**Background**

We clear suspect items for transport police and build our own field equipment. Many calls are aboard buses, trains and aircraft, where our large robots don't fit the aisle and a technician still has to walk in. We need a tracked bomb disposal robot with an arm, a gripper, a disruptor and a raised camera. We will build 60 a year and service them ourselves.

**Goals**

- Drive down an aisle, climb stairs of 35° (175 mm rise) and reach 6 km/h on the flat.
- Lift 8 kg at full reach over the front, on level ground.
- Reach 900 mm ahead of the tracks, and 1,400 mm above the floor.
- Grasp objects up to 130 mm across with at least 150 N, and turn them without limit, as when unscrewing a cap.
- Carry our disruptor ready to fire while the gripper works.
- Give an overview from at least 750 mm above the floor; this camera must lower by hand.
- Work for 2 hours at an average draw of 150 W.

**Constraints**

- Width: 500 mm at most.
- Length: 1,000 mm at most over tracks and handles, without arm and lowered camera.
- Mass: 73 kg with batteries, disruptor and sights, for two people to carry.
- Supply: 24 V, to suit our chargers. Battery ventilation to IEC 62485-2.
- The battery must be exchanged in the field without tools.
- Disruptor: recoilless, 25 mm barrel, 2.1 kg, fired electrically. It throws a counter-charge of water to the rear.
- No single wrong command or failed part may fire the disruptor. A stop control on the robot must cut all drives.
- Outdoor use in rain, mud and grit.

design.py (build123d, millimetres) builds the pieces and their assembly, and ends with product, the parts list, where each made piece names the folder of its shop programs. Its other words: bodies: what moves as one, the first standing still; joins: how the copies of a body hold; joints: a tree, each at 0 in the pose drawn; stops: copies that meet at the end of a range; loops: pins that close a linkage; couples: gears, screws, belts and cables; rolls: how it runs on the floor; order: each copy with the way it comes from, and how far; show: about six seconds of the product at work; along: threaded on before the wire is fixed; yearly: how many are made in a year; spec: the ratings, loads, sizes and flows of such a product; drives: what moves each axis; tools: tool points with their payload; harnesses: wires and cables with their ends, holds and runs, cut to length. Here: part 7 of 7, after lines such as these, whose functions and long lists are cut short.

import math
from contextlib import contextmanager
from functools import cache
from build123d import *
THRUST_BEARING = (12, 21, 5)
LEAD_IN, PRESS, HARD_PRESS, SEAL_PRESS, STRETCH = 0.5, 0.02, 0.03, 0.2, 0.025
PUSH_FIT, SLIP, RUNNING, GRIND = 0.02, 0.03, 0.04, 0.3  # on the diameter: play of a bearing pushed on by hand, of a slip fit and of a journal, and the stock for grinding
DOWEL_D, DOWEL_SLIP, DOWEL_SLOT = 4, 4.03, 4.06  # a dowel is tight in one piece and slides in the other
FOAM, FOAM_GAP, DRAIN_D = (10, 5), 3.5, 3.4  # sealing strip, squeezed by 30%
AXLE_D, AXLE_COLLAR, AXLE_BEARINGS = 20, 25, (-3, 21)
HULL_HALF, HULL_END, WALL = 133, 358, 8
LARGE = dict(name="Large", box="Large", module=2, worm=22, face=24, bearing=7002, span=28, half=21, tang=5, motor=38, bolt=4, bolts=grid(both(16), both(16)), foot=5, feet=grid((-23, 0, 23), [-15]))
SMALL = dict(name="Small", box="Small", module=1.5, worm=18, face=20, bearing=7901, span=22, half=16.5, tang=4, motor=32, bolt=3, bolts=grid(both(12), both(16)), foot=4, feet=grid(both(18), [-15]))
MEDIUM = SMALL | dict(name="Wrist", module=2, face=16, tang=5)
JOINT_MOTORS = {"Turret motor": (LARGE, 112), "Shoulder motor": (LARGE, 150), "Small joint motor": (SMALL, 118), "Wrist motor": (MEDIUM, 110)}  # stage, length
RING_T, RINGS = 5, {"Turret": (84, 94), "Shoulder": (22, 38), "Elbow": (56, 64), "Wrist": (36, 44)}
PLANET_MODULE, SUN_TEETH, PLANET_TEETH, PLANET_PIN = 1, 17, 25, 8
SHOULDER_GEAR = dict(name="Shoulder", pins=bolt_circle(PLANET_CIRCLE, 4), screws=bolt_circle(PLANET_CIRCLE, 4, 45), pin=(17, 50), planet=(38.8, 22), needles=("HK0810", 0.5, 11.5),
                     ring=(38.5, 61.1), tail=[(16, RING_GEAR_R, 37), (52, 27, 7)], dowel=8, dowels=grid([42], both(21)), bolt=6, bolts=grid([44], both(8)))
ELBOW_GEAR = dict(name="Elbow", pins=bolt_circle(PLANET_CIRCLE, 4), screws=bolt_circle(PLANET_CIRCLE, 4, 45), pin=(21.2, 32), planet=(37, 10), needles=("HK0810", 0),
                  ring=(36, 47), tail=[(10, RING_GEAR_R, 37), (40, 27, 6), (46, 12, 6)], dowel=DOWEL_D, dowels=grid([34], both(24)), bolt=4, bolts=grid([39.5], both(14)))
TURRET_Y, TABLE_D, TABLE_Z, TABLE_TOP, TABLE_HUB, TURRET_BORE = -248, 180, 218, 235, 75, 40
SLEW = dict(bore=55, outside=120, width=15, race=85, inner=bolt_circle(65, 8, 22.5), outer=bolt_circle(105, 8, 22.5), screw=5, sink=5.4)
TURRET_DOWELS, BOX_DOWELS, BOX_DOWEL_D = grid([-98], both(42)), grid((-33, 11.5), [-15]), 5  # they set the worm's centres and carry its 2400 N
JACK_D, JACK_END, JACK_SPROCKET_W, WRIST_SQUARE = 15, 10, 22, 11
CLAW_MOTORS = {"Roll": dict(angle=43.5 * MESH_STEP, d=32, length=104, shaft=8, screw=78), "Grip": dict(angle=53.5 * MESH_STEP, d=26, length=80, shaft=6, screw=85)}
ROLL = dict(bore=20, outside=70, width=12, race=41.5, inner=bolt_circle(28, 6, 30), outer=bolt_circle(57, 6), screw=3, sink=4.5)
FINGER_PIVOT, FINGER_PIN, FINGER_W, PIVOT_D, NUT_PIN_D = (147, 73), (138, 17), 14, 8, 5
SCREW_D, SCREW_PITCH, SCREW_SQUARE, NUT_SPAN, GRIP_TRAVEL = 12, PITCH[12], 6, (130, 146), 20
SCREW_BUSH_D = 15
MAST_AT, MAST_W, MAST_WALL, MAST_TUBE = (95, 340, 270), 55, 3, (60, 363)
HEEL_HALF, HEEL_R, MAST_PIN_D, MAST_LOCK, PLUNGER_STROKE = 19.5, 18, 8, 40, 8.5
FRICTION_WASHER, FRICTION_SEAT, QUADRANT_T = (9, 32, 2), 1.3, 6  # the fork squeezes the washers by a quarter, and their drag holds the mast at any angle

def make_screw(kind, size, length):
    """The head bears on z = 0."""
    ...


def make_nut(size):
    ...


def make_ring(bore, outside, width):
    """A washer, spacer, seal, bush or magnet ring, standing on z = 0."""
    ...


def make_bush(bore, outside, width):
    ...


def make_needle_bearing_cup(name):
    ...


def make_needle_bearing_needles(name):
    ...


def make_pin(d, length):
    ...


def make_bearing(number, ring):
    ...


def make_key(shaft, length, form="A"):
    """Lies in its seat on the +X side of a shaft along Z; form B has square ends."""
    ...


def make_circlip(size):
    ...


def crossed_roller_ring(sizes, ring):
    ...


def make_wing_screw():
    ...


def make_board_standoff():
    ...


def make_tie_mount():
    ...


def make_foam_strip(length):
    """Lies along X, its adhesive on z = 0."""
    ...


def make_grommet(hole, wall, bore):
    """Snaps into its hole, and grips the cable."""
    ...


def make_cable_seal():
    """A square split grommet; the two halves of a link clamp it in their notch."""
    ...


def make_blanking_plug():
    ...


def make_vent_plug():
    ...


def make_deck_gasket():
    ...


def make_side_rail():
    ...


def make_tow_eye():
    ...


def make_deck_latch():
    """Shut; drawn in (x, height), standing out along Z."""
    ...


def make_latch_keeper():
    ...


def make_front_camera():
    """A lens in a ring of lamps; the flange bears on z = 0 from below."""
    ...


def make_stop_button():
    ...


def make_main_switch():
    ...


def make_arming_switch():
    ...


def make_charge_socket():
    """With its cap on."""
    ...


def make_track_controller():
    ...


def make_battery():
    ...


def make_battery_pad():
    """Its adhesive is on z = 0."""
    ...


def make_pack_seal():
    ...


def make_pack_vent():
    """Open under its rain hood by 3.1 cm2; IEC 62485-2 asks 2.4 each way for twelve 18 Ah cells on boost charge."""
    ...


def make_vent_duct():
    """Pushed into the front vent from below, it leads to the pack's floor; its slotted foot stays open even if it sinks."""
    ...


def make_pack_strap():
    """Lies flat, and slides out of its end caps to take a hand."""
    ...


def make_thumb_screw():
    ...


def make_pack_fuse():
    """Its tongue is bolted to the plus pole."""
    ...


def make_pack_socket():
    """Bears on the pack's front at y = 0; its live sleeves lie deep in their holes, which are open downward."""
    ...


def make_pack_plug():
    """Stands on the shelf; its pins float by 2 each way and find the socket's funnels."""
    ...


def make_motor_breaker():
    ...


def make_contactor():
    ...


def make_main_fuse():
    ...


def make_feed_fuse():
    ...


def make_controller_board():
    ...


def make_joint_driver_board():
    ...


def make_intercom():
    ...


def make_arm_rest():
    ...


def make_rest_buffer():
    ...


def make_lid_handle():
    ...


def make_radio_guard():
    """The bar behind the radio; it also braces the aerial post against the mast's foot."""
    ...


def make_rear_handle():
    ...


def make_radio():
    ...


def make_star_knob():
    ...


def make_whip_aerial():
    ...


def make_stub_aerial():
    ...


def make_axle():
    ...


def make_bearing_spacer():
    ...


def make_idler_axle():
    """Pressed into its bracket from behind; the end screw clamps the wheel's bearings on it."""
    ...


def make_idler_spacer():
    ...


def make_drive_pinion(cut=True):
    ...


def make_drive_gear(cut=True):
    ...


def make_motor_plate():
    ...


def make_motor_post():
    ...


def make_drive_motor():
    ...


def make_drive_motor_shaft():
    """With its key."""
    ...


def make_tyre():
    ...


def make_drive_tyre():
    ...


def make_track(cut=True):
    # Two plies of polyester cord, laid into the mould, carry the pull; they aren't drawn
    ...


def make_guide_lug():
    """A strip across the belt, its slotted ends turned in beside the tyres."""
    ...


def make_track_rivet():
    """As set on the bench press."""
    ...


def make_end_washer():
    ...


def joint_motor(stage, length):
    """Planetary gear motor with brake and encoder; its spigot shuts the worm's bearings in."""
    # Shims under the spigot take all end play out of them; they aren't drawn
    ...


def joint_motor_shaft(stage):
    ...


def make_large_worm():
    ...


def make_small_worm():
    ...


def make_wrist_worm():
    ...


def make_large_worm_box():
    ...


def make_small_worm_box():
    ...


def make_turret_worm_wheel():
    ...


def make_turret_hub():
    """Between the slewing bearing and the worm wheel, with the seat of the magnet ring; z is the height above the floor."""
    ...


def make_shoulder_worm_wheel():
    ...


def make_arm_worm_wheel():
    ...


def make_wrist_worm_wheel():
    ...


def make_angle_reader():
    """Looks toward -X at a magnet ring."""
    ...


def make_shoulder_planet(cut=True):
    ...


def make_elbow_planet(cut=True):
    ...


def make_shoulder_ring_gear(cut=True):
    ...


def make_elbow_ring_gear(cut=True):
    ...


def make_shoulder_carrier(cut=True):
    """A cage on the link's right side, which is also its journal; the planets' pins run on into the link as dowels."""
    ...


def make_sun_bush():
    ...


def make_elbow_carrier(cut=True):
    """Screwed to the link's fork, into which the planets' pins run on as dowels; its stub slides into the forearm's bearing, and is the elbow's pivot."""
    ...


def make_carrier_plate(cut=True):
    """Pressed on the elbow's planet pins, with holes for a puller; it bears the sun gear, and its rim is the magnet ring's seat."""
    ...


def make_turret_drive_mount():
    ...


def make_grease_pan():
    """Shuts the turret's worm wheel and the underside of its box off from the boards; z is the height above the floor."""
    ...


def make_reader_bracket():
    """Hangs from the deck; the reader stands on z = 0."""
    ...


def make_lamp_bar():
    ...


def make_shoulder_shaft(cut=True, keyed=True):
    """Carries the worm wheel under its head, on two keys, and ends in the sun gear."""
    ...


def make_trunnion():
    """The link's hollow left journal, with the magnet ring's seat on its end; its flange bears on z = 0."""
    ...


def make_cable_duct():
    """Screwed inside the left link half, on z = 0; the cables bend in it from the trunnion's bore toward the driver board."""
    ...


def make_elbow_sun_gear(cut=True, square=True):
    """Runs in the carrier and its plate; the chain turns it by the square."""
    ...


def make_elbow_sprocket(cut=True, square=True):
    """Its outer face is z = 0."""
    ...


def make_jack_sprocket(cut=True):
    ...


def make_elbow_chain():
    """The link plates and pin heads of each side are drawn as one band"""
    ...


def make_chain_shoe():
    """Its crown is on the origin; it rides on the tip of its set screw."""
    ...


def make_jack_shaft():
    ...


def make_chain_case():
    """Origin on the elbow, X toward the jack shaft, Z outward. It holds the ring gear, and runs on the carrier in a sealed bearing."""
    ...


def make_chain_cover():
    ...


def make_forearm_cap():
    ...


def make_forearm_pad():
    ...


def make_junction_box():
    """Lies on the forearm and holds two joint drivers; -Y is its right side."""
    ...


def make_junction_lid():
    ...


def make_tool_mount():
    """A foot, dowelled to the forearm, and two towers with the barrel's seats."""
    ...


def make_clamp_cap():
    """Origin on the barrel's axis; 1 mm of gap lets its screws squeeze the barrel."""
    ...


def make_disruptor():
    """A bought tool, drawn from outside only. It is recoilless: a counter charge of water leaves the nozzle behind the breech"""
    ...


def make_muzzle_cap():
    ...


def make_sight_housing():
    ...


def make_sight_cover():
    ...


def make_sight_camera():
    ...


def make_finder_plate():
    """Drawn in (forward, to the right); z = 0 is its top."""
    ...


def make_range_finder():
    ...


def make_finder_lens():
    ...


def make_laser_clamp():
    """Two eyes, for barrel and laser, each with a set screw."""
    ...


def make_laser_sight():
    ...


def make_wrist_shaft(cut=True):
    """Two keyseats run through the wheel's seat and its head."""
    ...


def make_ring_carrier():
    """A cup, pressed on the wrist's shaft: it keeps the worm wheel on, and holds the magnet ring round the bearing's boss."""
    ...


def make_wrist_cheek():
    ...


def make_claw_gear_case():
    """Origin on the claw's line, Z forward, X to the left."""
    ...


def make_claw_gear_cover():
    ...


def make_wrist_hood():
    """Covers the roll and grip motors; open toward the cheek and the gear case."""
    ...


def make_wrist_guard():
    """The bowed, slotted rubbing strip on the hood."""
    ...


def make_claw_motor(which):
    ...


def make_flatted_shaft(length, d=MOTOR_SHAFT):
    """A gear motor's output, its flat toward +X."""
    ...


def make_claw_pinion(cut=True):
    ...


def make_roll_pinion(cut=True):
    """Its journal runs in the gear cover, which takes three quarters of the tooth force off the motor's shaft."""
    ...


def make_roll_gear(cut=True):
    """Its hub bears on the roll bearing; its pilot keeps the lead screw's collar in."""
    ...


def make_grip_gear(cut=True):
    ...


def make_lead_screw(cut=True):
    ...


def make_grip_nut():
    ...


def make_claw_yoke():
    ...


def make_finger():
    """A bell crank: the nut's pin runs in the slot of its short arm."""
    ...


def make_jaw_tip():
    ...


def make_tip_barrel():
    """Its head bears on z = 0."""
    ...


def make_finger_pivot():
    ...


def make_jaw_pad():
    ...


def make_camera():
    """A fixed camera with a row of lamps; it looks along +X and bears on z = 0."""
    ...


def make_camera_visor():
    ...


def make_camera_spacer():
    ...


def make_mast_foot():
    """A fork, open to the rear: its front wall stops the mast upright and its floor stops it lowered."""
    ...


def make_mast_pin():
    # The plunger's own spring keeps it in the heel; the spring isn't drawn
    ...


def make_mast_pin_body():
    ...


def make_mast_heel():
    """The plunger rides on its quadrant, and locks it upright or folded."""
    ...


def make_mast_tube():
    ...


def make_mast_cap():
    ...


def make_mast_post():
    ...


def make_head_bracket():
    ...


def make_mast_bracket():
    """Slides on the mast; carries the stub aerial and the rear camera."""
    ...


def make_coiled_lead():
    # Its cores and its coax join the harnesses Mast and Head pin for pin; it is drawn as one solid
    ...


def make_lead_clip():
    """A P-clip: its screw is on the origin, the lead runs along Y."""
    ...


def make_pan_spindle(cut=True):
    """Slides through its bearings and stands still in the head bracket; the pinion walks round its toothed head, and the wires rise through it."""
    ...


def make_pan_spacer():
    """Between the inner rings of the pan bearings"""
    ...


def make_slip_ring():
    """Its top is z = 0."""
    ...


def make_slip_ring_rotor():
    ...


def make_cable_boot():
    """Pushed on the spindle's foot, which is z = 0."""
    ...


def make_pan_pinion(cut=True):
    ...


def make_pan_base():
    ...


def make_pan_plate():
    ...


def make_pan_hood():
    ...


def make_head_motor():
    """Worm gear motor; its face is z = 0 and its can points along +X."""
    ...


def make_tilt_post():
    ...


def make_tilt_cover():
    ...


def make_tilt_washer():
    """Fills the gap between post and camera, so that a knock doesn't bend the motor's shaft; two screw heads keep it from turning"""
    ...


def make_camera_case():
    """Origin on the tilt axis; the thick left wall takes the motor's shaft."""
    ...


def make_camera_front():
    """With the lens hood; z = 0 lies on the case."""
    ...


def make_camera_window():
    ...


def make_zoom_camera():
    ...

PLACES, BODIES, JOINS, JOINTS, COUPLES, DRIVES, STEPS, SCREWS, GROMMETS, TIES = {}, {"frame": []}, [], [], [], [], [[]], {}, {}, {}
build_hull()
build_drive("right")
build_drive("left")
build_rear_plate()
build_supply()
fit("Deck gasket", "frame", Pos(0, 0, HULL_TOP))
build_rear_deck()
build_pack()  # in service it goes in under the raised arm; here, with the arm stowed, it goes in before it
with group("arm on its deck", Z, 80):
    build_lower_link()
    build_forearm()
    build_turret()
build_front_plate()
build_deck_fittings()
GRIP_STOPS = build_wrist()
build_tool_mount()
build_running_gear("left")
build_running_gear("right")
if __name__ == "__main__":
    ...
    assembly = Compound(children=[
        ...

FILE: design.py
        *[place * make_chain_case() for place in PLACES["Chain case"]],  # Chain case
        *[place * make_chain_cover() for place in PLACES["Chain cover"]],  # Chain cover
        *[place * make_junction_box() for place in PLACES["Junction box"]],  # Junction box
        *[place * make_junction_lid() for place in PLACES["Junction lid"]],  # Junction lid
        *[place * make_sight_housing() for place in PLACES["Sight housing"]],  # Sight housing
        *[place * make_sight_cover() for place in PLACES["Sight cover"]],  # Sight cover
        *[place * make_finder_plate() for place in PLACES["Finder plate"]],  # Finder plate
        *[place * make_laser_clamp() for place in PLACES["Laser clamp"]],  # Laser clamp
        *[place * make_claw_gear_case() for place in PLACES["Claw gear case"]],  # Claw gear case
        *[place * make_claw_gear_cover() for place in PLACES["Claw gear cover"]],  # Claw gear cover
        *[place * make_wrist_hood() for place in PLACES["Wrist hood"]],  # Wrist hood
        *[place * make_wrist_guard() for place in PLACES["Wrist guard"]],  # Wrist guard
        *[place * make_camera_spacer() for place in PLACES["Camera spacer"]],  # Camera spacer
        *[place * make_camera_visor() for place in PLACES["Camera visor"]],  # Camera visor
        *[place * make_mast_foot() for place in PLACES["Mast foot"]],  # Mast foot
        *[place * make_mast_heel() for place in PLACES["Mast heel"]],  # Mast heel
        *[place * make_mast_tube() for place in PLACES["Mast tube"]],  # Mast tube
        *[place * make_mast_cap() for place in PLACES["Mast cap"]],  # Mast cap
        *[place * make_mast_post() for place in PLACES["Mast post"]],  # Mast post
        *[place * make_mast_bracket() for place in PLACES["Mast bracket"]],  # Mast bracket
        *[place * make_head_bracket() for place in PLACES["Head bracket"]],  # Head bracket
        *[place * make_pan_base() for place in PLACES["Pan base"]],  # Pan base
        *[place * make_pan_plate() for place in PLACES["Pan plate"]],  # Pan plate
        *[place * make_pan_hood() for place in PLACES["Pan hood"]],  # Pan hood
        *[place * make_tilt_post() for place in PLACES["Tilt post"]],  # Tilt post
        *[place * make_tilt_cover() for place in PLACES["Tilt cover"]],  # Tilt cover
        *[place * make_camera_case() for place in PLACES["Camera case"]],  # Camera case
        *[place * make_camera_front() for place in PLACES["Camera front"]],  # Camera front
        *[place * make_side_rail() for place in PLACES["Side rail"]],  # Side rail
        *[place * make_lid_handle() for place in PLACES["Lid handle"]],  # Lid handle
        *[place * make_radio_guard() for place in PLACES["Radio guard"]],  # Radio guard
        *[place * make_rear_handle() for place in PLACES["Rear handle"]],  # Rear handle
        *[place * make_motor_plate() for place in PLACES["Motor plate"]],  # Motor plate
        *[place * make_motor_post() for place in PLACES["Motor post"]],  # Motor post
        *[place * make_turret_drive_mount() for place in PLACES["Turret drive mount"]],  # Turret drive mount
        *[place * make_grease_pan() for place in PLACES["Grease pan"]],  # Grease pan
        *[place * make_reader_bracket() for place in PLACES["Reader bracket"]],  # Reader bracket
        *[place * make_tool_mount() for place in PLACES["Tool mount"]],  # Tool mount
        *[place * make_clamp_cap() for place in PLACES["Clamp cap"]],  # Clamp cap
        *[place * make_wrist_cheek() for place in PLACES["Wrist cheek"]],  # Wrist cheek
        *[place * make_claw_yoke() for place in PLACES["Claw yoke"]],  # Claw yoke
        *[place * make_finger() for place in PLACES["Finger"]],  # Finger
        *[place * make_large_worm_box() for place in PLACES["Large worm box"]],  # Large worm box
        *[place * make_small_worm_box() for place in PLACES["Small worm box"]],  # Small worm box
        *[place * make_bearing_spacer() for place in PLACES["Bearing spacer"]],  # Bearing spacer
        *[place * make_idler_spacer() for place in PLACES["Idler spacer"]],  # Idler spacer
        *[place * make_pan_spacer() for place in PLACES["Pan spacer"]],  # Pan spacer
        *[place * make_turret_hub() for place in PLACES["Turret hub"]],  # Turret hub
        *[place * make_elbow_carrier() for place in PLACES["Elbow carrier"]],  # Elbow carrier
        *[place * make_carrier_plate() for place in PLACES["Carrier plate"]],  # Carrier plate
        *[place * make_ring_carrier() for place in PLACES["Ring carrier"]],  # Ring carrier
        *[place * make_jaw_tip() for place in PLACES["Jaw tip"]],  # Jaw tip
        *[place * make_axle() for place in PLACES["Axle"]],  # Axle
        *[place * make_idler_axle() for place in PLACES["Idler axle"]],  # Idler axle
        *[place * make_drive_pinion() for place in PLACES["Drive pinion"]],  # Drive pinion
        *[place * make_drive_gear() for place in PLACES["Drive gear"]],  # Drive gear
        *[place * make_shoulder_carrier() for place in PLACES["Shoulder carrier"]],  # Shoulder carrier
        *[place * make_shoulder_ring_gear() for place in PLACES["Shoulder ring gear"]],  # Shoulder ring gear
        *[place * make_elbow_ring_gear() for place in PLACES["Elbow ring gear"]],  # Elbow ring gear
        *[place * make_trunnion() for place in PLACES["Trunnion"]],  # Trunnion
        *[place * make_elbow_sprocket() for place in PLACES["Elbow sprocket"]],  # Elbow sprocket
        *[place * make_jack_shaft() for place in PLACES["Jack shaft"]],  # Jack shaft
        *[place * make_wrist_shaft() for place in PLACES["Wrist shaft"]],  # Wrist shaft
        *[place * make_jack_sprocket() for place in PLACES["Jack sprocket"]],  # Jack sprocket
        *[place * make_claw_pinion() for place in PLACES["Claw pinion"]],  # Claw pinion
        *[place * make_roll_pinion() for place in PLACES["Roll pinion"]],  # Roll pinion
        *[place * make_roll_gear() for place in PLACES["Roll gear"]],  # Roll gear
        *[place * make_grip_gear() for place in PLACES["Grip gear"]],  # Grip gear
        *[place * make_pan_spindle() for place in PLACES["Pan spindle"]],  # Pan spindle
        *[place * make_shoulder_shaft() for place in PLACES["Shoulder shaft"]],  # Shoulder shaft
        *[place * make_shoulder_planet() for place in PLACES["Shoulder planet"]],  # Shoulder planet
        *[place * make_elbow_sun_gear() for place in PLACES["Elbow sun gear"]],  # Elbow sun gear
        *[place * make_elbow_planet() for place in PLACES["Elbow planet"]],  # Elbow planet
        *[place * make_lead_screw() for place in PLACES["Lead screw"]],  # Lead screw
        *[place * make_end_washer() for place in PLACES["End washer"]],  # End washer
        *[place * make_guide_lug() for place in PLACES["Guide lug"]],  # Guide lug
        *[place * make_grip_nut() for place in PLACES["Grip nut"]],  # Grip nut
        *[place * make_pan_pinion() for place in PLACES["Pan pinion"]],  # Pan pinion
        *[place * make_cable_duct() for place in PLACES["Cable duct"]],  # Cable duct
        *[place * make_chain_shoe() for place in PLACES["Chain shoe"]],  # Chain shoe
        *[place * make_arm_rest() for place in PLACES["Arm rest"]],  # Arm rest
        *[place * make_tilt_washer() for place in PLACES["Tilt washer"]],  # Tilt washer
        *[place * make_track() for place in PLACES["Track"]],  # Track
        *[place * make_jaw_pad() for place in PLACES["Jaw pad"]],  # Jaw pad
        *[place * make_forearm_pad() for place in PLACES["Forearm pad"]],  # Forearm pad
        *[place * make_deck_gasket() for place in PLACES["Deck gasket"]],  # Deck gasket
        *[place * make_controller_board() for place in PLACES["Controller board"]],  # Controller board
        *[place * make_joint_driver_board() for place in PLACES["Joint driver board"]],  # Joint driver board
        *[place * make_screw("Button", 4, 8) for place in PLACES["Button screw M4x8, thread lock"]],  # Button screw M4x8, thread lock
        *[place * make_screw("Cap", 5, 12) for place in PLACES["Cap screw M5x12, thread lock"]],  # Cap screw M5x12, thread lock
        *[place * make_screw("Cap", 5, 12) for place in PLACES["Cap screw M5x12, nylon patch"]],  # Cap screw M5x12, nylon patch
        *[place * make_screw("Countersunk", 5, 16) for place in PLACES["Countersunk screw M5x16, thread lock"]],  # Countersunk screw M5x16, thread lock
        *[place * make_screw("Countersunk", 5, 14) for place in PLACES["Countersunk screw M5x14, thread lock"]],  # Countersunk screw M5x14, thread lock
        *[place * make_screw("Button", 5, 16) for place in PLACES["Button screw M5x16, thread lock"]],  # Button screw M5x16, thread lock
        *[place * make_screw("Cap", 6, 20) for place in PLACES["Cap screw M6x20, thread lock"]],  # Cap screw M6x20, thread lock
        *[place * make_screw("Cap", 4, 10) for place in PLACES["Cap screw M4x10, thread lock"]],  # Cap screw M4x10, thread lock
        *[place * make_screw("Button", 4, 16) for place in PLACES["Button screw M4x16, thread lock"]],  # Button screw M4x16, thread lock
        *[place * make_screw("Button", 4, 16) for place in PLACES["Button screw M4x16, nylon patch"]],  # Button screw M4x16, nylon patch
        *[place * make_screw("Cap", 3, 6) for place in PLACES["Cap screw M3x6, thread lock"]],  # Cap screw M3x6, thread lock
        *[place * make_screw("Button", 2.5, 6) for place in PLACES["Button screw M2.5x6, nylon patch"]],  # Button screw M2.5x6, nylon patch
        *[place * make_screw("Button", 4, 10) for place in PLACES["Button screw M4x10, thread lock"]],  # Button screw M4x10, thread lock
        *[place * make_screw("Button", 4, 10) for place in PLACES["Button screw M4x10, nylon patch"]],  # Button screw M4x10, nylon patch
        *[place * make_screw("Hex", 5, 10) for place in PLACES["Hex screw M5x10, nylon patch"]],  # Hex screw M5x10, nylon patch
        *[place * make_screw("Cap", 6, 12) for place in PLACES["Cap screw M6x12, thread lock"]],  # Cap screw M6x12, thread lock
        *[place * make_screw("Countersunk", 5, 12) for place in PLACES["Countersunk screw M5x12, thread lock"]],  # Countersunk screw M5x12, thread lock
        *[place * make_screw("Countersunk", 3, 8) for place in PLACES["Countersunk screw M3x8, thread lock"]],  # Countersunk screw M3x8, thread lock
        *[place * make_screw("Countersunk", 3, 10) for place in PLACES["Countersunk screw M3x10, thread lock"]],  # Countersunk screw M3x10, thread lock
        *[place * make_screw("Button", 4, 35) for place in PLACES["Button screw M4x35, thread lock"]],  # Button screw M4x35, thread lock
        *[place * make_screw("Button", 5, 8) for place in PLACES["Button screw M5x8, thread lock"]],  # Button screw M5x8, thread lock
        *[place * make_screw("Countersunk", 3, 30) for place in PLACES["Countersunk screw M3x30, thread lock"]],  # Countersunk screw M3x30, thread lock
        *[place * make_screw("Countersunk", 3, 6) for place in PLACES["Countersunk screw M3x6, thread lock"]],  # Countersunk screw M3x6, thread lock
        *[place * make_screw("Button", 3, 6) for place in PLACES["Button screw M3x6, nylon patch"]],  # Button screw M3x6, nylon patch
        *[place * make_screw("Button", 2.5, 10) for place in PLACES["Button screw M2.5x10, nylon patch"]],  # Button screw M2.5x10, nylon patch
        *[place * make_screw("Button", 3, 4) for place in PLACES["Button screw M3x4, nylon patch"]],  # Button screw M3x4, nylon patch
        *[place * make_screw("Cap", 3, 10) for place in PLACES["Cap screw M3x10, thread lock"]],  # Cap screw M3x10, thread lock
        *[place * make_screw("Countersunk", 4, 10) for place in PLACES["Countersunk screw M4x10, thread lock"]],  # Countersunk screw M4x10, thread lock
        *[place * make_screw("Cap", 5, 16) for place in PLACES["Cap screw M5x16, thread lock"]],  # Cap screw M5x16, thread lock
        *[place * make_screw("Cap", 5, 10) for place in PLACES["Cap screw M5x10, thread lock"]],  # Cap screw M5x10, thread lock
        *[place * make_screw("Cap", 4, 16) for place in PLACES["Cap screw M4x16, thread lock"]],  # Cap screw M4x16, thread lock
        *[place * make_screw("Cap", 4, 20) for place in PLACES["Cap screw M4x20, thread lock"]],  # Cap screw M4x20, thread lock
        *[place * make_screw("Set", 5, 16) for place in PLACES["Set screw M5x16, thread lock"]],  # Set screw M5x16, thread lock
        *[place * make_screw("Button", 2.5, 8) for place in PLACES["Button screw M2.5x8, nylon patch"]],  # Button screw M2.5x8, nylon patch
        *[place * make_screw("Cap", 6, 30) for place in PLACES["Cap screw M6x30, thread lock"]],  # Cap screw M6x30, thread lock
        *[place * make_screw("Button", 3, 8) for place in PLACES["Button screw M3x8, nylon patch"]],  # Button screw M3x8, nylon patch
        *[place * make_screw("Button", 5, 10) for place in PLACES["Button screw M5x10, thread lock"]],  # Button screw M5x10, thread lock
        *[place * make_screw("Button", 5, 12) for place in PLACES["Button screw M5x12, thread lock"]],  # Button screw M5x12, thread lock
        *[place * make_screw("Cap", 5, 50) for place in PLACES["Cap screw M5x50, thread lock"]],  # Cap screw M5x50, thread lock
        *[place * make_screw("Cap", 5, 25) for place in PLACES["Cap screw M5x25, thread lock"]],  # Cap screw M5x25, thread lock
        *[place * make_screw("Cap", 5, 30) for place in PLACES["Cap screw M5x30, nylon patch"]],  # Cap screw M5x30, nylon patch
        *[place * make_screw("Button", 3, 16) for place in PLACES["Button screw M3x16, nylon patch"]],  # Button screw M3x16, nylon patch
        *[place * make_screw("Button", 4, 6) for place in PLACES["Button screw M4x6, thread lock"]],  # Button screw M4x6, thread lock
        *[place * make_screw("Cap", 6, 25) for place in PLACES["Cap screw M6x25, thread lock"]],  # Cap screw M6x25, thread lock
        *[place * make_screw("Button", 4, 20) for place in PLACES["Button screw M4x20, thread lock"]],  # Button screw M4x20, thread lock
        *[place * make_screw("Cap", 4, 35) for place in PLACES["Cap screw M4x35, thread lock"]],  # Cap screw M4x35, thread lock
        *[place * make_screw("Countersunk", 4, 25) for place in PLACES["Countersunk screw M4x25, thread lock"]],  # Countersunk screw M4x25, thread lock

        *[place * make_screw("Set", 4, 5) for place in PLACES["Set screw M4x5, thread lock"]],  # Set screw M4x5, thread lock
        *[place * make_screw("Set", 5, 4) for place in PLACES["Set screw M5x4, thread lock"]],  # Set screw M5x4, thread lock
        *[place * make_screw("Cap", 3, 12) for place in PLACES["Cap screw M3x12, thread lock"]],  # Cap screw M3x12, thread lock
        *[place * make_screw("Cap", 3, 30) for place in PLACES["Cap screw M3x30, thread lock"]],  # Cap screw M3x30, thread lock
        *[place * make_screw("Cap", 3, 35) for place in PLACES["Cap screw M3x35, thread lock"]],  # Cap screw M3x35, thread lock
        *[place * make_screw("Cap", 5, 20) for place in PLACES["Cap screw M5x20, thread lock"]],  # Cap screw M5x20, thread lock
        *[place * make_screw("Set", 4, 8) for place in PLACES["Set screw M4x8, thread lock"]],  # Set screw M4x8, thread lock
        *[place * make_screw("Countersunk", 5, 20) for place in PLACES["Countersunk screw M5x20, thread lock"]],  # Countersunk screw M5x20, thread lock
        *[place * make_screw("Button", 8, 20) for place in PLACES["Button screw M8x20, thread lock"]],  # Button screw M8x20, thread lock
        *[place * make_screw("Countersunk", 4, 8) for place in PLACES["Countersunk screw M4x8, thread lock"]],  # Countersunk screw M4x8, thread lock
        *[place * make_screw("Button", 4, 12) for place in PLACES["Button screw M4x12, thread lock"]],  # Button screw M4x12, thread lock
        *[place * make_screw("Hex", 6, 20) for place in PLACES["Hex screw M6x20, thread lock"]],  # Hex screw M6x20, thread lock
        *[place * make_screw("Hex", 6, 10) for place in PLACES["Hex screw M6x10, thread lock"]],  # Hex screw M6x10, thread lock
        *[place * make_screw("Hex", 8, 16) for place in PLACES["Hex screw M8x16, thread lock"]],  # Hex screw M8x16, thread lock
        *[place * make_bearing(6004, "inner") for place in PLACES["Bearing 6004 inner ring"]],  # Bearing 6004 inner ring
        *[place * make_bearing(6004, "outer") for place in PLACES["Bearing 6004 outer ring"]],  # Bearing 6004 outer ring
        *[place * make_bearing(6005, "inner") for place in PLACES["Bearing 6005 inner ring"]],  # Bearing 6005 inner ring
        *[place * make_bearing(6005, "outer") for place in PLACES["Bearing 6005 outer ring"]],  # Bearing 6005 outer ring
        *[place * make_bearing(6801, "inner") for place in PLACES["Bearing 6801 inner ring"]],  # Bearing 6801 inner ring
        *[place * make_bearing(6801, "outer") for place in PLACES["Bearing 6801 outer ring"]],  # Bearing 6801 outer ring
        *[place * make_bearing(6811, "inner") for place in PLACES["Bearing 6811 inner ring"]],  # Bearing 6811 inner ring
        *[place * make_bearing(6811, "outer") for place in PLACES["Bearing 6811 outer ring"]],  # Bearing 6811 outer ring
        *[place * make_bearing(6902, "inner") for place in PLACES["Bearing 6902 inner ring"]],  # Bearing 6902 inner ring
        *[place * make_bearing(6902, "outer") for place in PLACES["Bearing 6902 outer ring"]],  # Bearing 6902 outer ring
        *[place * make_bearing(7002, "inner") for place in PLACES["Bearing 7002 inner ring"]],  # Bearing 7002 inner ring
        *[place * make_bearing(7002, "outer") for place in PLACES["Bearing 7002 outer ring"]],  # Bearing 7002 outer ring
        *[place * make_bearing(7901, "inner") for place in PLACES["Bearing 7901 inner ring"]],  # Bearing 7901 inner ring
        *[place * make_bearing(7901, "outer") for place in PLACES["Bearing 7901 outer ring"]],  # Bearing 7901 outer ring
        *[place * make_key(20, 20) for place in PLACES["Key 6x20"]],  # Key 6x20
        *[place * make_key(25, 22) for place in PLACES["Key 8x22"]],  # Key 8x22
        *[place * make_key(15, 20) for place in PLACES["Key 5x20"]],  # Key 5x20
        *[place * make_key(25, 16, "B") for place in PLACES["Key B 8x16"]],  # Key B 8x16
        *[place * make_key(10, 20) for place in PLACES["Key 3x20"]],  # Key 3x20
        *[place * make_key(20, 22) for place in PLACES["Key 6x22"]],  # Key 6x22
        *[place * make_circlip(8) for place in PLACES["Circlip 8"]],  # Circlip 8
        *[place * make_circlip(10) for place in PLACES["Circlip 10"]],  # Circlip 10
        *[place * make_circlip(12) for place in PLACES["Circlip 12"]],  # Circlip 12
        *[place * make_circlip(14) for place in PLACES["Circlip 14"]],  # Circlip 14
        *[place * make_circlip(20) for place in PLACES["Circlip 20"]],  # Circlip 20
        *[place * make_circlip(42) for place in PLACES["Circlip 42"]],  # Circlip 42
        *[place * make_pin(DOWEL_D + PRESS / 2, 12) for place in PLACES["Dowel 4x12"]],  # Dowel 4x12
        *[place * make_pin(BOX_DOWEL_D, 16) for place in PLACES["Dowel 5x16"]],  # Dowel 5x16
        *[place * make_pin(SHOULDER_GEAR["dowel"], 20) for place in PLACES["Dowel 8x20"]],  # Dowel 8x20
        *[place * make_pin(PLANET_PIN, SHOULDER_GEAR["pin"][1]) for place in PLACES["Shoulder planet pin"]],  # Shoulder planet pin
        *[place * make_pin(PLANET_PIN, ELBOW_GEAR["pin"][1]) for place in PLACES["Elbow planet pin"]],  # Elbow planet pin
        *[place * make_needle_bearing_cup("HK0810") for place in PLACES["Needle bearing HK0810 cup"]],  # Needle bearing HK0810 cup
        *[place * make_needle_bearing_needles("HK0810") for place in PLACES["Needle bearing HK0810 needles"]],  # Needle bearing HK0810 needles
        *[place * make_needle_bearing_cup("HK2012") for place in PLACES["Needle bearing HK2012 cup"]],  # Needle bearing HK2012 cup
        *[place * make_needle_bearing_needles("HK2012") for place in PLACES["Needle bearing HK2012 needles"]],  # Needle bearing HK2012 needles
        *[place * make_ring(20.2, 36, 1.45) for place in PLACES["Thrust washer"]],  # Thrust washer
        *[place * make_ring(THRUST_BEARING[0] + RUNNING, *THRUST_BEARING[1:]) for place in PLACES["Thrust bearing"]],  # Thrust bearing
        *[place * make_large_worm() for place in PLACES["Large worm"]],  # Large worm
        *[place * make_small_worm() for place in PLACES["Small worm"]],  # Small worm
        *[place * make_wrist_worm() for place in PLACES["Wrist worm"]],  # Wrist worm
        *[place * make_turret_worm_wheel() for place in PLACES["Turret worm wheel"]],  # Turret worm wheel
        *[place * make_shoulder_worm_wheel() for place in PLACES["Shoulder worm wheel"]],  # Shoulder worm wheel
        *[place * make_arm_worm_wheel() for place in PLACES["Arm worm wheel"]],  # Arm worm wheel
        *[place * make_wrist_worm_wheel() for place in PLACES["Wrist worm wheel"]],  # Wrist worm wheel
        *[place * make_pin(NUT_PIN_D, 24) for place in PLACES["Nut pin"]],  # Nut pin
        *[place * make_finger_pivot() for place in PLACES["Finger pivot"]],  # Finger pivot
        *[place * make_tip_barrel() for place in PLACES["Tip barrel"]],  # Tip barrel
        *[place * make_pin(MAST_PIN_D, MAST_W) for place in PLACES["Mast pivot"]],  # Mast pivot
        *[place * make_ring(3.2, 9, 0.8) for place in PLACES["Washer M3"]],  # Washer M3
        *[place * make_ring(6.4, 12, 1.6) for place in PLACES["Washer M6"]],  # Washer M6
        *[place * make_ring(4.3, 16, 1.5) for place in PLACES["Stop washer"]],  # Stop washer
        *[place * make_board_standoff() for place in PLACES["Board standoff"]],  # Board standoff
        *[place * make_bush(8, 10, 14) for place in PLACES["Bush 8x10x14"]],  # Bush 8x10x14
        *[place * make_bush(12, 14, 5) for place in PLACES["Bush 12x14x5"]],  # Bush 12x14x5
        *[place * make_bush(SCREW_D, SCREW_BUSH_D, 10) for place in PLACES["Screw bush"]],  # Screw bush
        *[place * make_sun_bush() for place in PLACES["Sun bush"]],  # Sun bush
        *[place * make_ring(AXLE_COLLAR, 35 + SEAL_PRESS, 6) for place in PLACES["Axle seal"]],  # Axle seal
        *[place * make_ring(TABLE_HUB, 90 + SEAL_PRESS, 7) for place in PLACES["Turret seal"]],  # Turret seal
        *[place * make_ring(JACK_D, 21 + SEAL_PRESS, 3) for place in PLACES["Wrist seal"]],  # Wrist seal
        *[place * make_foam_strip(2 * HULL_HALF) for place in PLACES["Lid seal"]],  # Lid seal
        *[place * make_foam_strip(2 * (HULL_HALF - WALL)) for place in PLACES["End seal"]],  # End seal
        *[place * make_battery_pad() for place in PLACES["Battery pad"]],  # Battery pad
        *[place * make_cable_seal() for place in PLACES["Cable seal"]],  # Cable seal
        *[place * make_blanking_plug() for place in PLACES["Blanking plug"]],  # Blanking plug
        *[place * make_cable_boot() for place in PLACES["Cable boot"]],  # Cable boot
        *[place * make_vent_plug() for place in PLACES["Vent plug"]],  # Vent plug
        *[place * make_forearm_cap() for place in PLACES["Forearm cap"]],  # Forearm cap
        *[place * make_rest_buffer() for place in PLACES["Rest buffer"]],  # Rest buffer
        *[place * make_ring(*FRICTION_WASHER) for place in PLACES["Friction washer"]],  # Friction washer
        *[place * make_grommet(12, 10, 3) for place in PLACES["Grommet 12x10x3"]],  # Grommet 12x10x3
        *[place * make_grommet(12, 4, 4.5) for place in PLACES["Grommet 12x4x4.5"]],  # Grommet 12x4x4.5
        *[place * make_grommet(12, 3, 3) for place in PLACES["Grommet 12x3x3"]],  # Grommet 12x3x3
        *[place * make_grommet(12, 3, 4.5) for place in PLACES["Grommet 12x3x4.5"]],  # Grommet 12x3x4.5
        *[place * make_grommet(12, 4, 3) for place in PLACES["Grommet 12x4x3"]],  # Grommet 12x4x3
        *[place * make_grommet(12, 10, 4.5) for place in PLACES["Grommet 12x10x4.5"]],  # Grommet 12x10x4.5
        *[place * make_grommet(6.5, 3, 3) for place in PLACES["Grommet 6.5x3x3"]],  # Grommet 6.5x3x3
        *[place * make_tie_mount() for place in PLACES["Tie mount"]],  # Tie mount
        *[place * make_nut(5) for place in PLACES["Nut M5"]],  # Nut M5
        *[place * make_elbow_chain() for place in PLACES["Elbow chain"]],  # Elbow chain
        *[place * crossed_roller_ring(SLEW, "outer") for place in PLACES["Slewing bearing outer ring"]],  # Slewing bearing outer ring
        *[place * crossed_roller_ring(ROLL, "outer") for place in PLACES["Roll bearing outer ring"]],  # Roll bearing outer ring
        *[place * crossed_roller_ring(SLEW, "inner") for place in PLACES["Slewing bearing inner ring"]],  # Slewing bearing inner ring
        *[place * crossed_roller_ring(ROLL, "inner") for place in PLACES["Roll bearing inner ring"]],  # Roll bearing inner ring
        *[place * make_drive_motor() for place in PLACES["Drive motor"]],  # Drive motor
        *[place * make_drive_motor_shaft() for place in PLACES["Drive motor shaft"]],  # Drive motor shaft
        *[place * joint_motor(*JOINT_MOTORS["Turret motor"]) for place in PLACES["Turret motor"]],  # Turret motor
        *[place * joint_motor_shaft(LARGE) for place in PLACES["Turret motor shaft"]],  # Turret motor shaft
        *[place * joint_motor(*JOINT_MOTORS["Shoulder motor"]) for place in PLACES["Shoulder motor"]],  # Shoulder motor
        *[place * joint_motor_shaft(LARGE) for place in PLACES["Shoulder motor shaft"]],  # Shoulder motor shaft
        *[place * joint_motor(*JOINT_MOTORS["Small joint motor"]) for place in PLACES["Small joint motor"]],  # Small joint motor
        *[place * joint_motor_shaft(SMALL) for place in PLACES["Small joint motor shaft"]],  # Small joint motor shaft
        *[place * joint_motor(*JOINT_MOTORS["Wrist motor"]) for place in PLACES["Wrist motor"]],  # Wrist motor
        *[place * joint_motor_shaft(MEDIUM) for place in PLACES["Wrist motor shaft"]],  # Wrist motor shaft
        *[place * make_claw_motor("Roll") for place in PLACES["Roll motor"]],  # Roll motor
        *[place * make_flatted_shaft(21, CLAW_MOTORS["Roll"]["shaft"]) for place in PLACES["Roll motor shaft"]],  # Roll motor shaft
        *[place * make_claw_motor("Grip") for place in PLACES["Grip motor"]],  # Grip motor
        *[place * make_flatted_shaft(21) for place in PLACES["Grip motor shaft"]],  # Grip motor shaft
        *[place * make_head_motor() for place in PLACES["Head motor"]],  # Head motor
        *[place * make_flatted_shaft(22) for place in PLACES["Head motor shaft"]],  # Head motor shaft
        *[place * make_angle_reader() for place in PLACES["Angle encoder reader"]],  # Angle encoder reader
        *[place * make_ring(*RINGS["Turret"], RING_T) for place in PLACES["Turret encoder ring"]],  # Turret encoder ring
        *[place * make_ring(*RINGS["Shoulder"], RING_T) for place in PLACES["Shoulder encoder ring"]],  # Shoulder encoder ring
        *[place * make_ring(*RINGS["Elbow"], RING_T) for place in PLACES["Elbow encoder ring"]],  # Elbow encoder ring
        *[place * make_ring(*RINGS["Wrist"], RING_T) for place in PLACES["Wrist encoder ring"]],  # Wrist encoder ring
        *[place * make_tyre() for place in PLACES["Tyre"]],  # Tyre
        *[place * make_drive_tyre() for place in PLACES["Drive tyre"]],  # Drive tyre
        *[place * make_track_rivet() for place in PLACES["Track rivet"]],  # Track rivet
        *[place * make_battery() for place in PLACES["Battery"]],  # Battery
        *[place * make_contactor() for place in PLACES["Contactor"]],  # Contactor
        *[place * make_main_fuse() for place in PLACES["Main fuse"]],  # Main fuse
        *[place * make_feed_fuse() for place in PLACES["Feed fuse"]],  # Feed fuse
        *[place * make_motor_breaker() for place in PLACES["Motor breaker"]],  # Motor breaker
        *[place * make_pack_fuse() for place in PLACES["Pack fuse"]],  # Pack fuse
        *[place * make_pack_socket() for place in PLACES["Pack socket"]],  # Pack socket
        *[place * make_pack_plug() for place in PLACES["Pack plug"]],  # Pack plug
        *[place * make_pack_vent() for place in PLACES["Pack vent"]],  # Pack vent
        *[place * make_vent_duct() for place in PLACES["Vent duct"]],  # Vent duct
        *[place * make_pack_strap() for place in PLACES["Pack strap"]],  # Pack strap
        *[place * make_pack_seal() for place in PLACES["Pack seal"]],  # Pack seal
        *[place * make_thumb_screw() for place in PLACES["Thumb screw"]],  # Thumb screw
        *[place * make_ring(6.1, 14, FOAM_GAP) for place in PLACES["Retaining washer"]],  # Retaining washer
        *[place * make_track_controller() for place in PLACES["Track controller"]],  # Track controller
        *[place * make_stop_button() for place in PLACES["Emergency stop button"]],  # Emergency stop button
        *[place * make_main_switch() for place in PLACES["Main switch"]],  # Main switch
        *[place * make_arming_switch() for place in PLACES["Arming switch"]],  # Arming switch
        *[place * make_charge_socket() for place in PLACES["Charge socket"]],  # Charge socket
        *[place * make_ring(16, 21, 8) for place in PLACES["Switch nut"]],  # Switch nut
        *[place * make_radio() for place in PLACES["Radio"]],  # Radio
        *[place * make_intercom() for place in PLACES["Intercom"]],  # Intercom
        *[place * make_whip_aerial() for place in PLACES["Whip aerial"]],  # Whip aerial
        *[place * make_stub_aerial() for place in PLACES["Stub aerial"]],  # Stub aerial
        *[place * make_front_camera() for place in PLACES["Front camera"]],  # Front camera
        *[place * make_camera() for place in PLACES["Camera"]],  # Camera
        *[place * make_sight_camera() for place in PLACES["Sight camera"]],  # Sight camera
        *[place * make_zoom_camera() for place in PLACES["Zoom camera"]],  # Zoom camera
        *[place * make_camera_window() for place in PLACES["Camera window"]],  # Camera window
        *[place * make_lamp_bar() for place in PLACES["Lamp bar"]],  # Lamp bar
        *[place * make_disruptor() for place in PLACES["Disruptor"]],  # Disruptor
        *[place * make_muzzle_cap() for place in PLACES["Muzzle cap"]],  # Muzzle cap
        *[place * make_laser_sight() for place in PLACES["Laser sight"]],  # Laser sight
        *[place * make_range_finder() for place in PLACES["Range finder"]],  # Range finder
        *[place * make_finder_lens() for place in PLACES["Finder lens"]],  # Finder lens
        *[place * make_coiled_lead() for place in PLACES["Coiled lead"]],  # Coiled lead
        *[place * make_slip_ring() for place in PLACES["Slip ring"]],  # Slip ring
        *[place * make_slip_ring_rotor() for place in PLACES["Slip ring rotor"]],  # Slip ring rotor
        *[place * make_lead_clip() for place in PLACES["Lead clip"]],  # Lead clip
        *[place * make_mast_pin() for place in PLACES["Mast pin"]],  # Mast pin
        *[place * make_mast_pin_body() for place in PLACES["Mast pin body"]],  # Mast pin body
        *[place * make_star_knob() for place in PLACES["Star knob"]],  # Star knob
        *[place * make_wing_screw() for place in PLACES["Wing screw"]],  # Wing screw
        *[place * make_tow_eye() for place in PLACES["Tow eye"]],  # Tow eye
        *[place * make_deck_latch() for place in PLACES["Deck latch"]],  # Deck latch
        *[place * make_latch_keeper() for place in PLACES["Latch keeper"]],  # Latch keeper
    ])
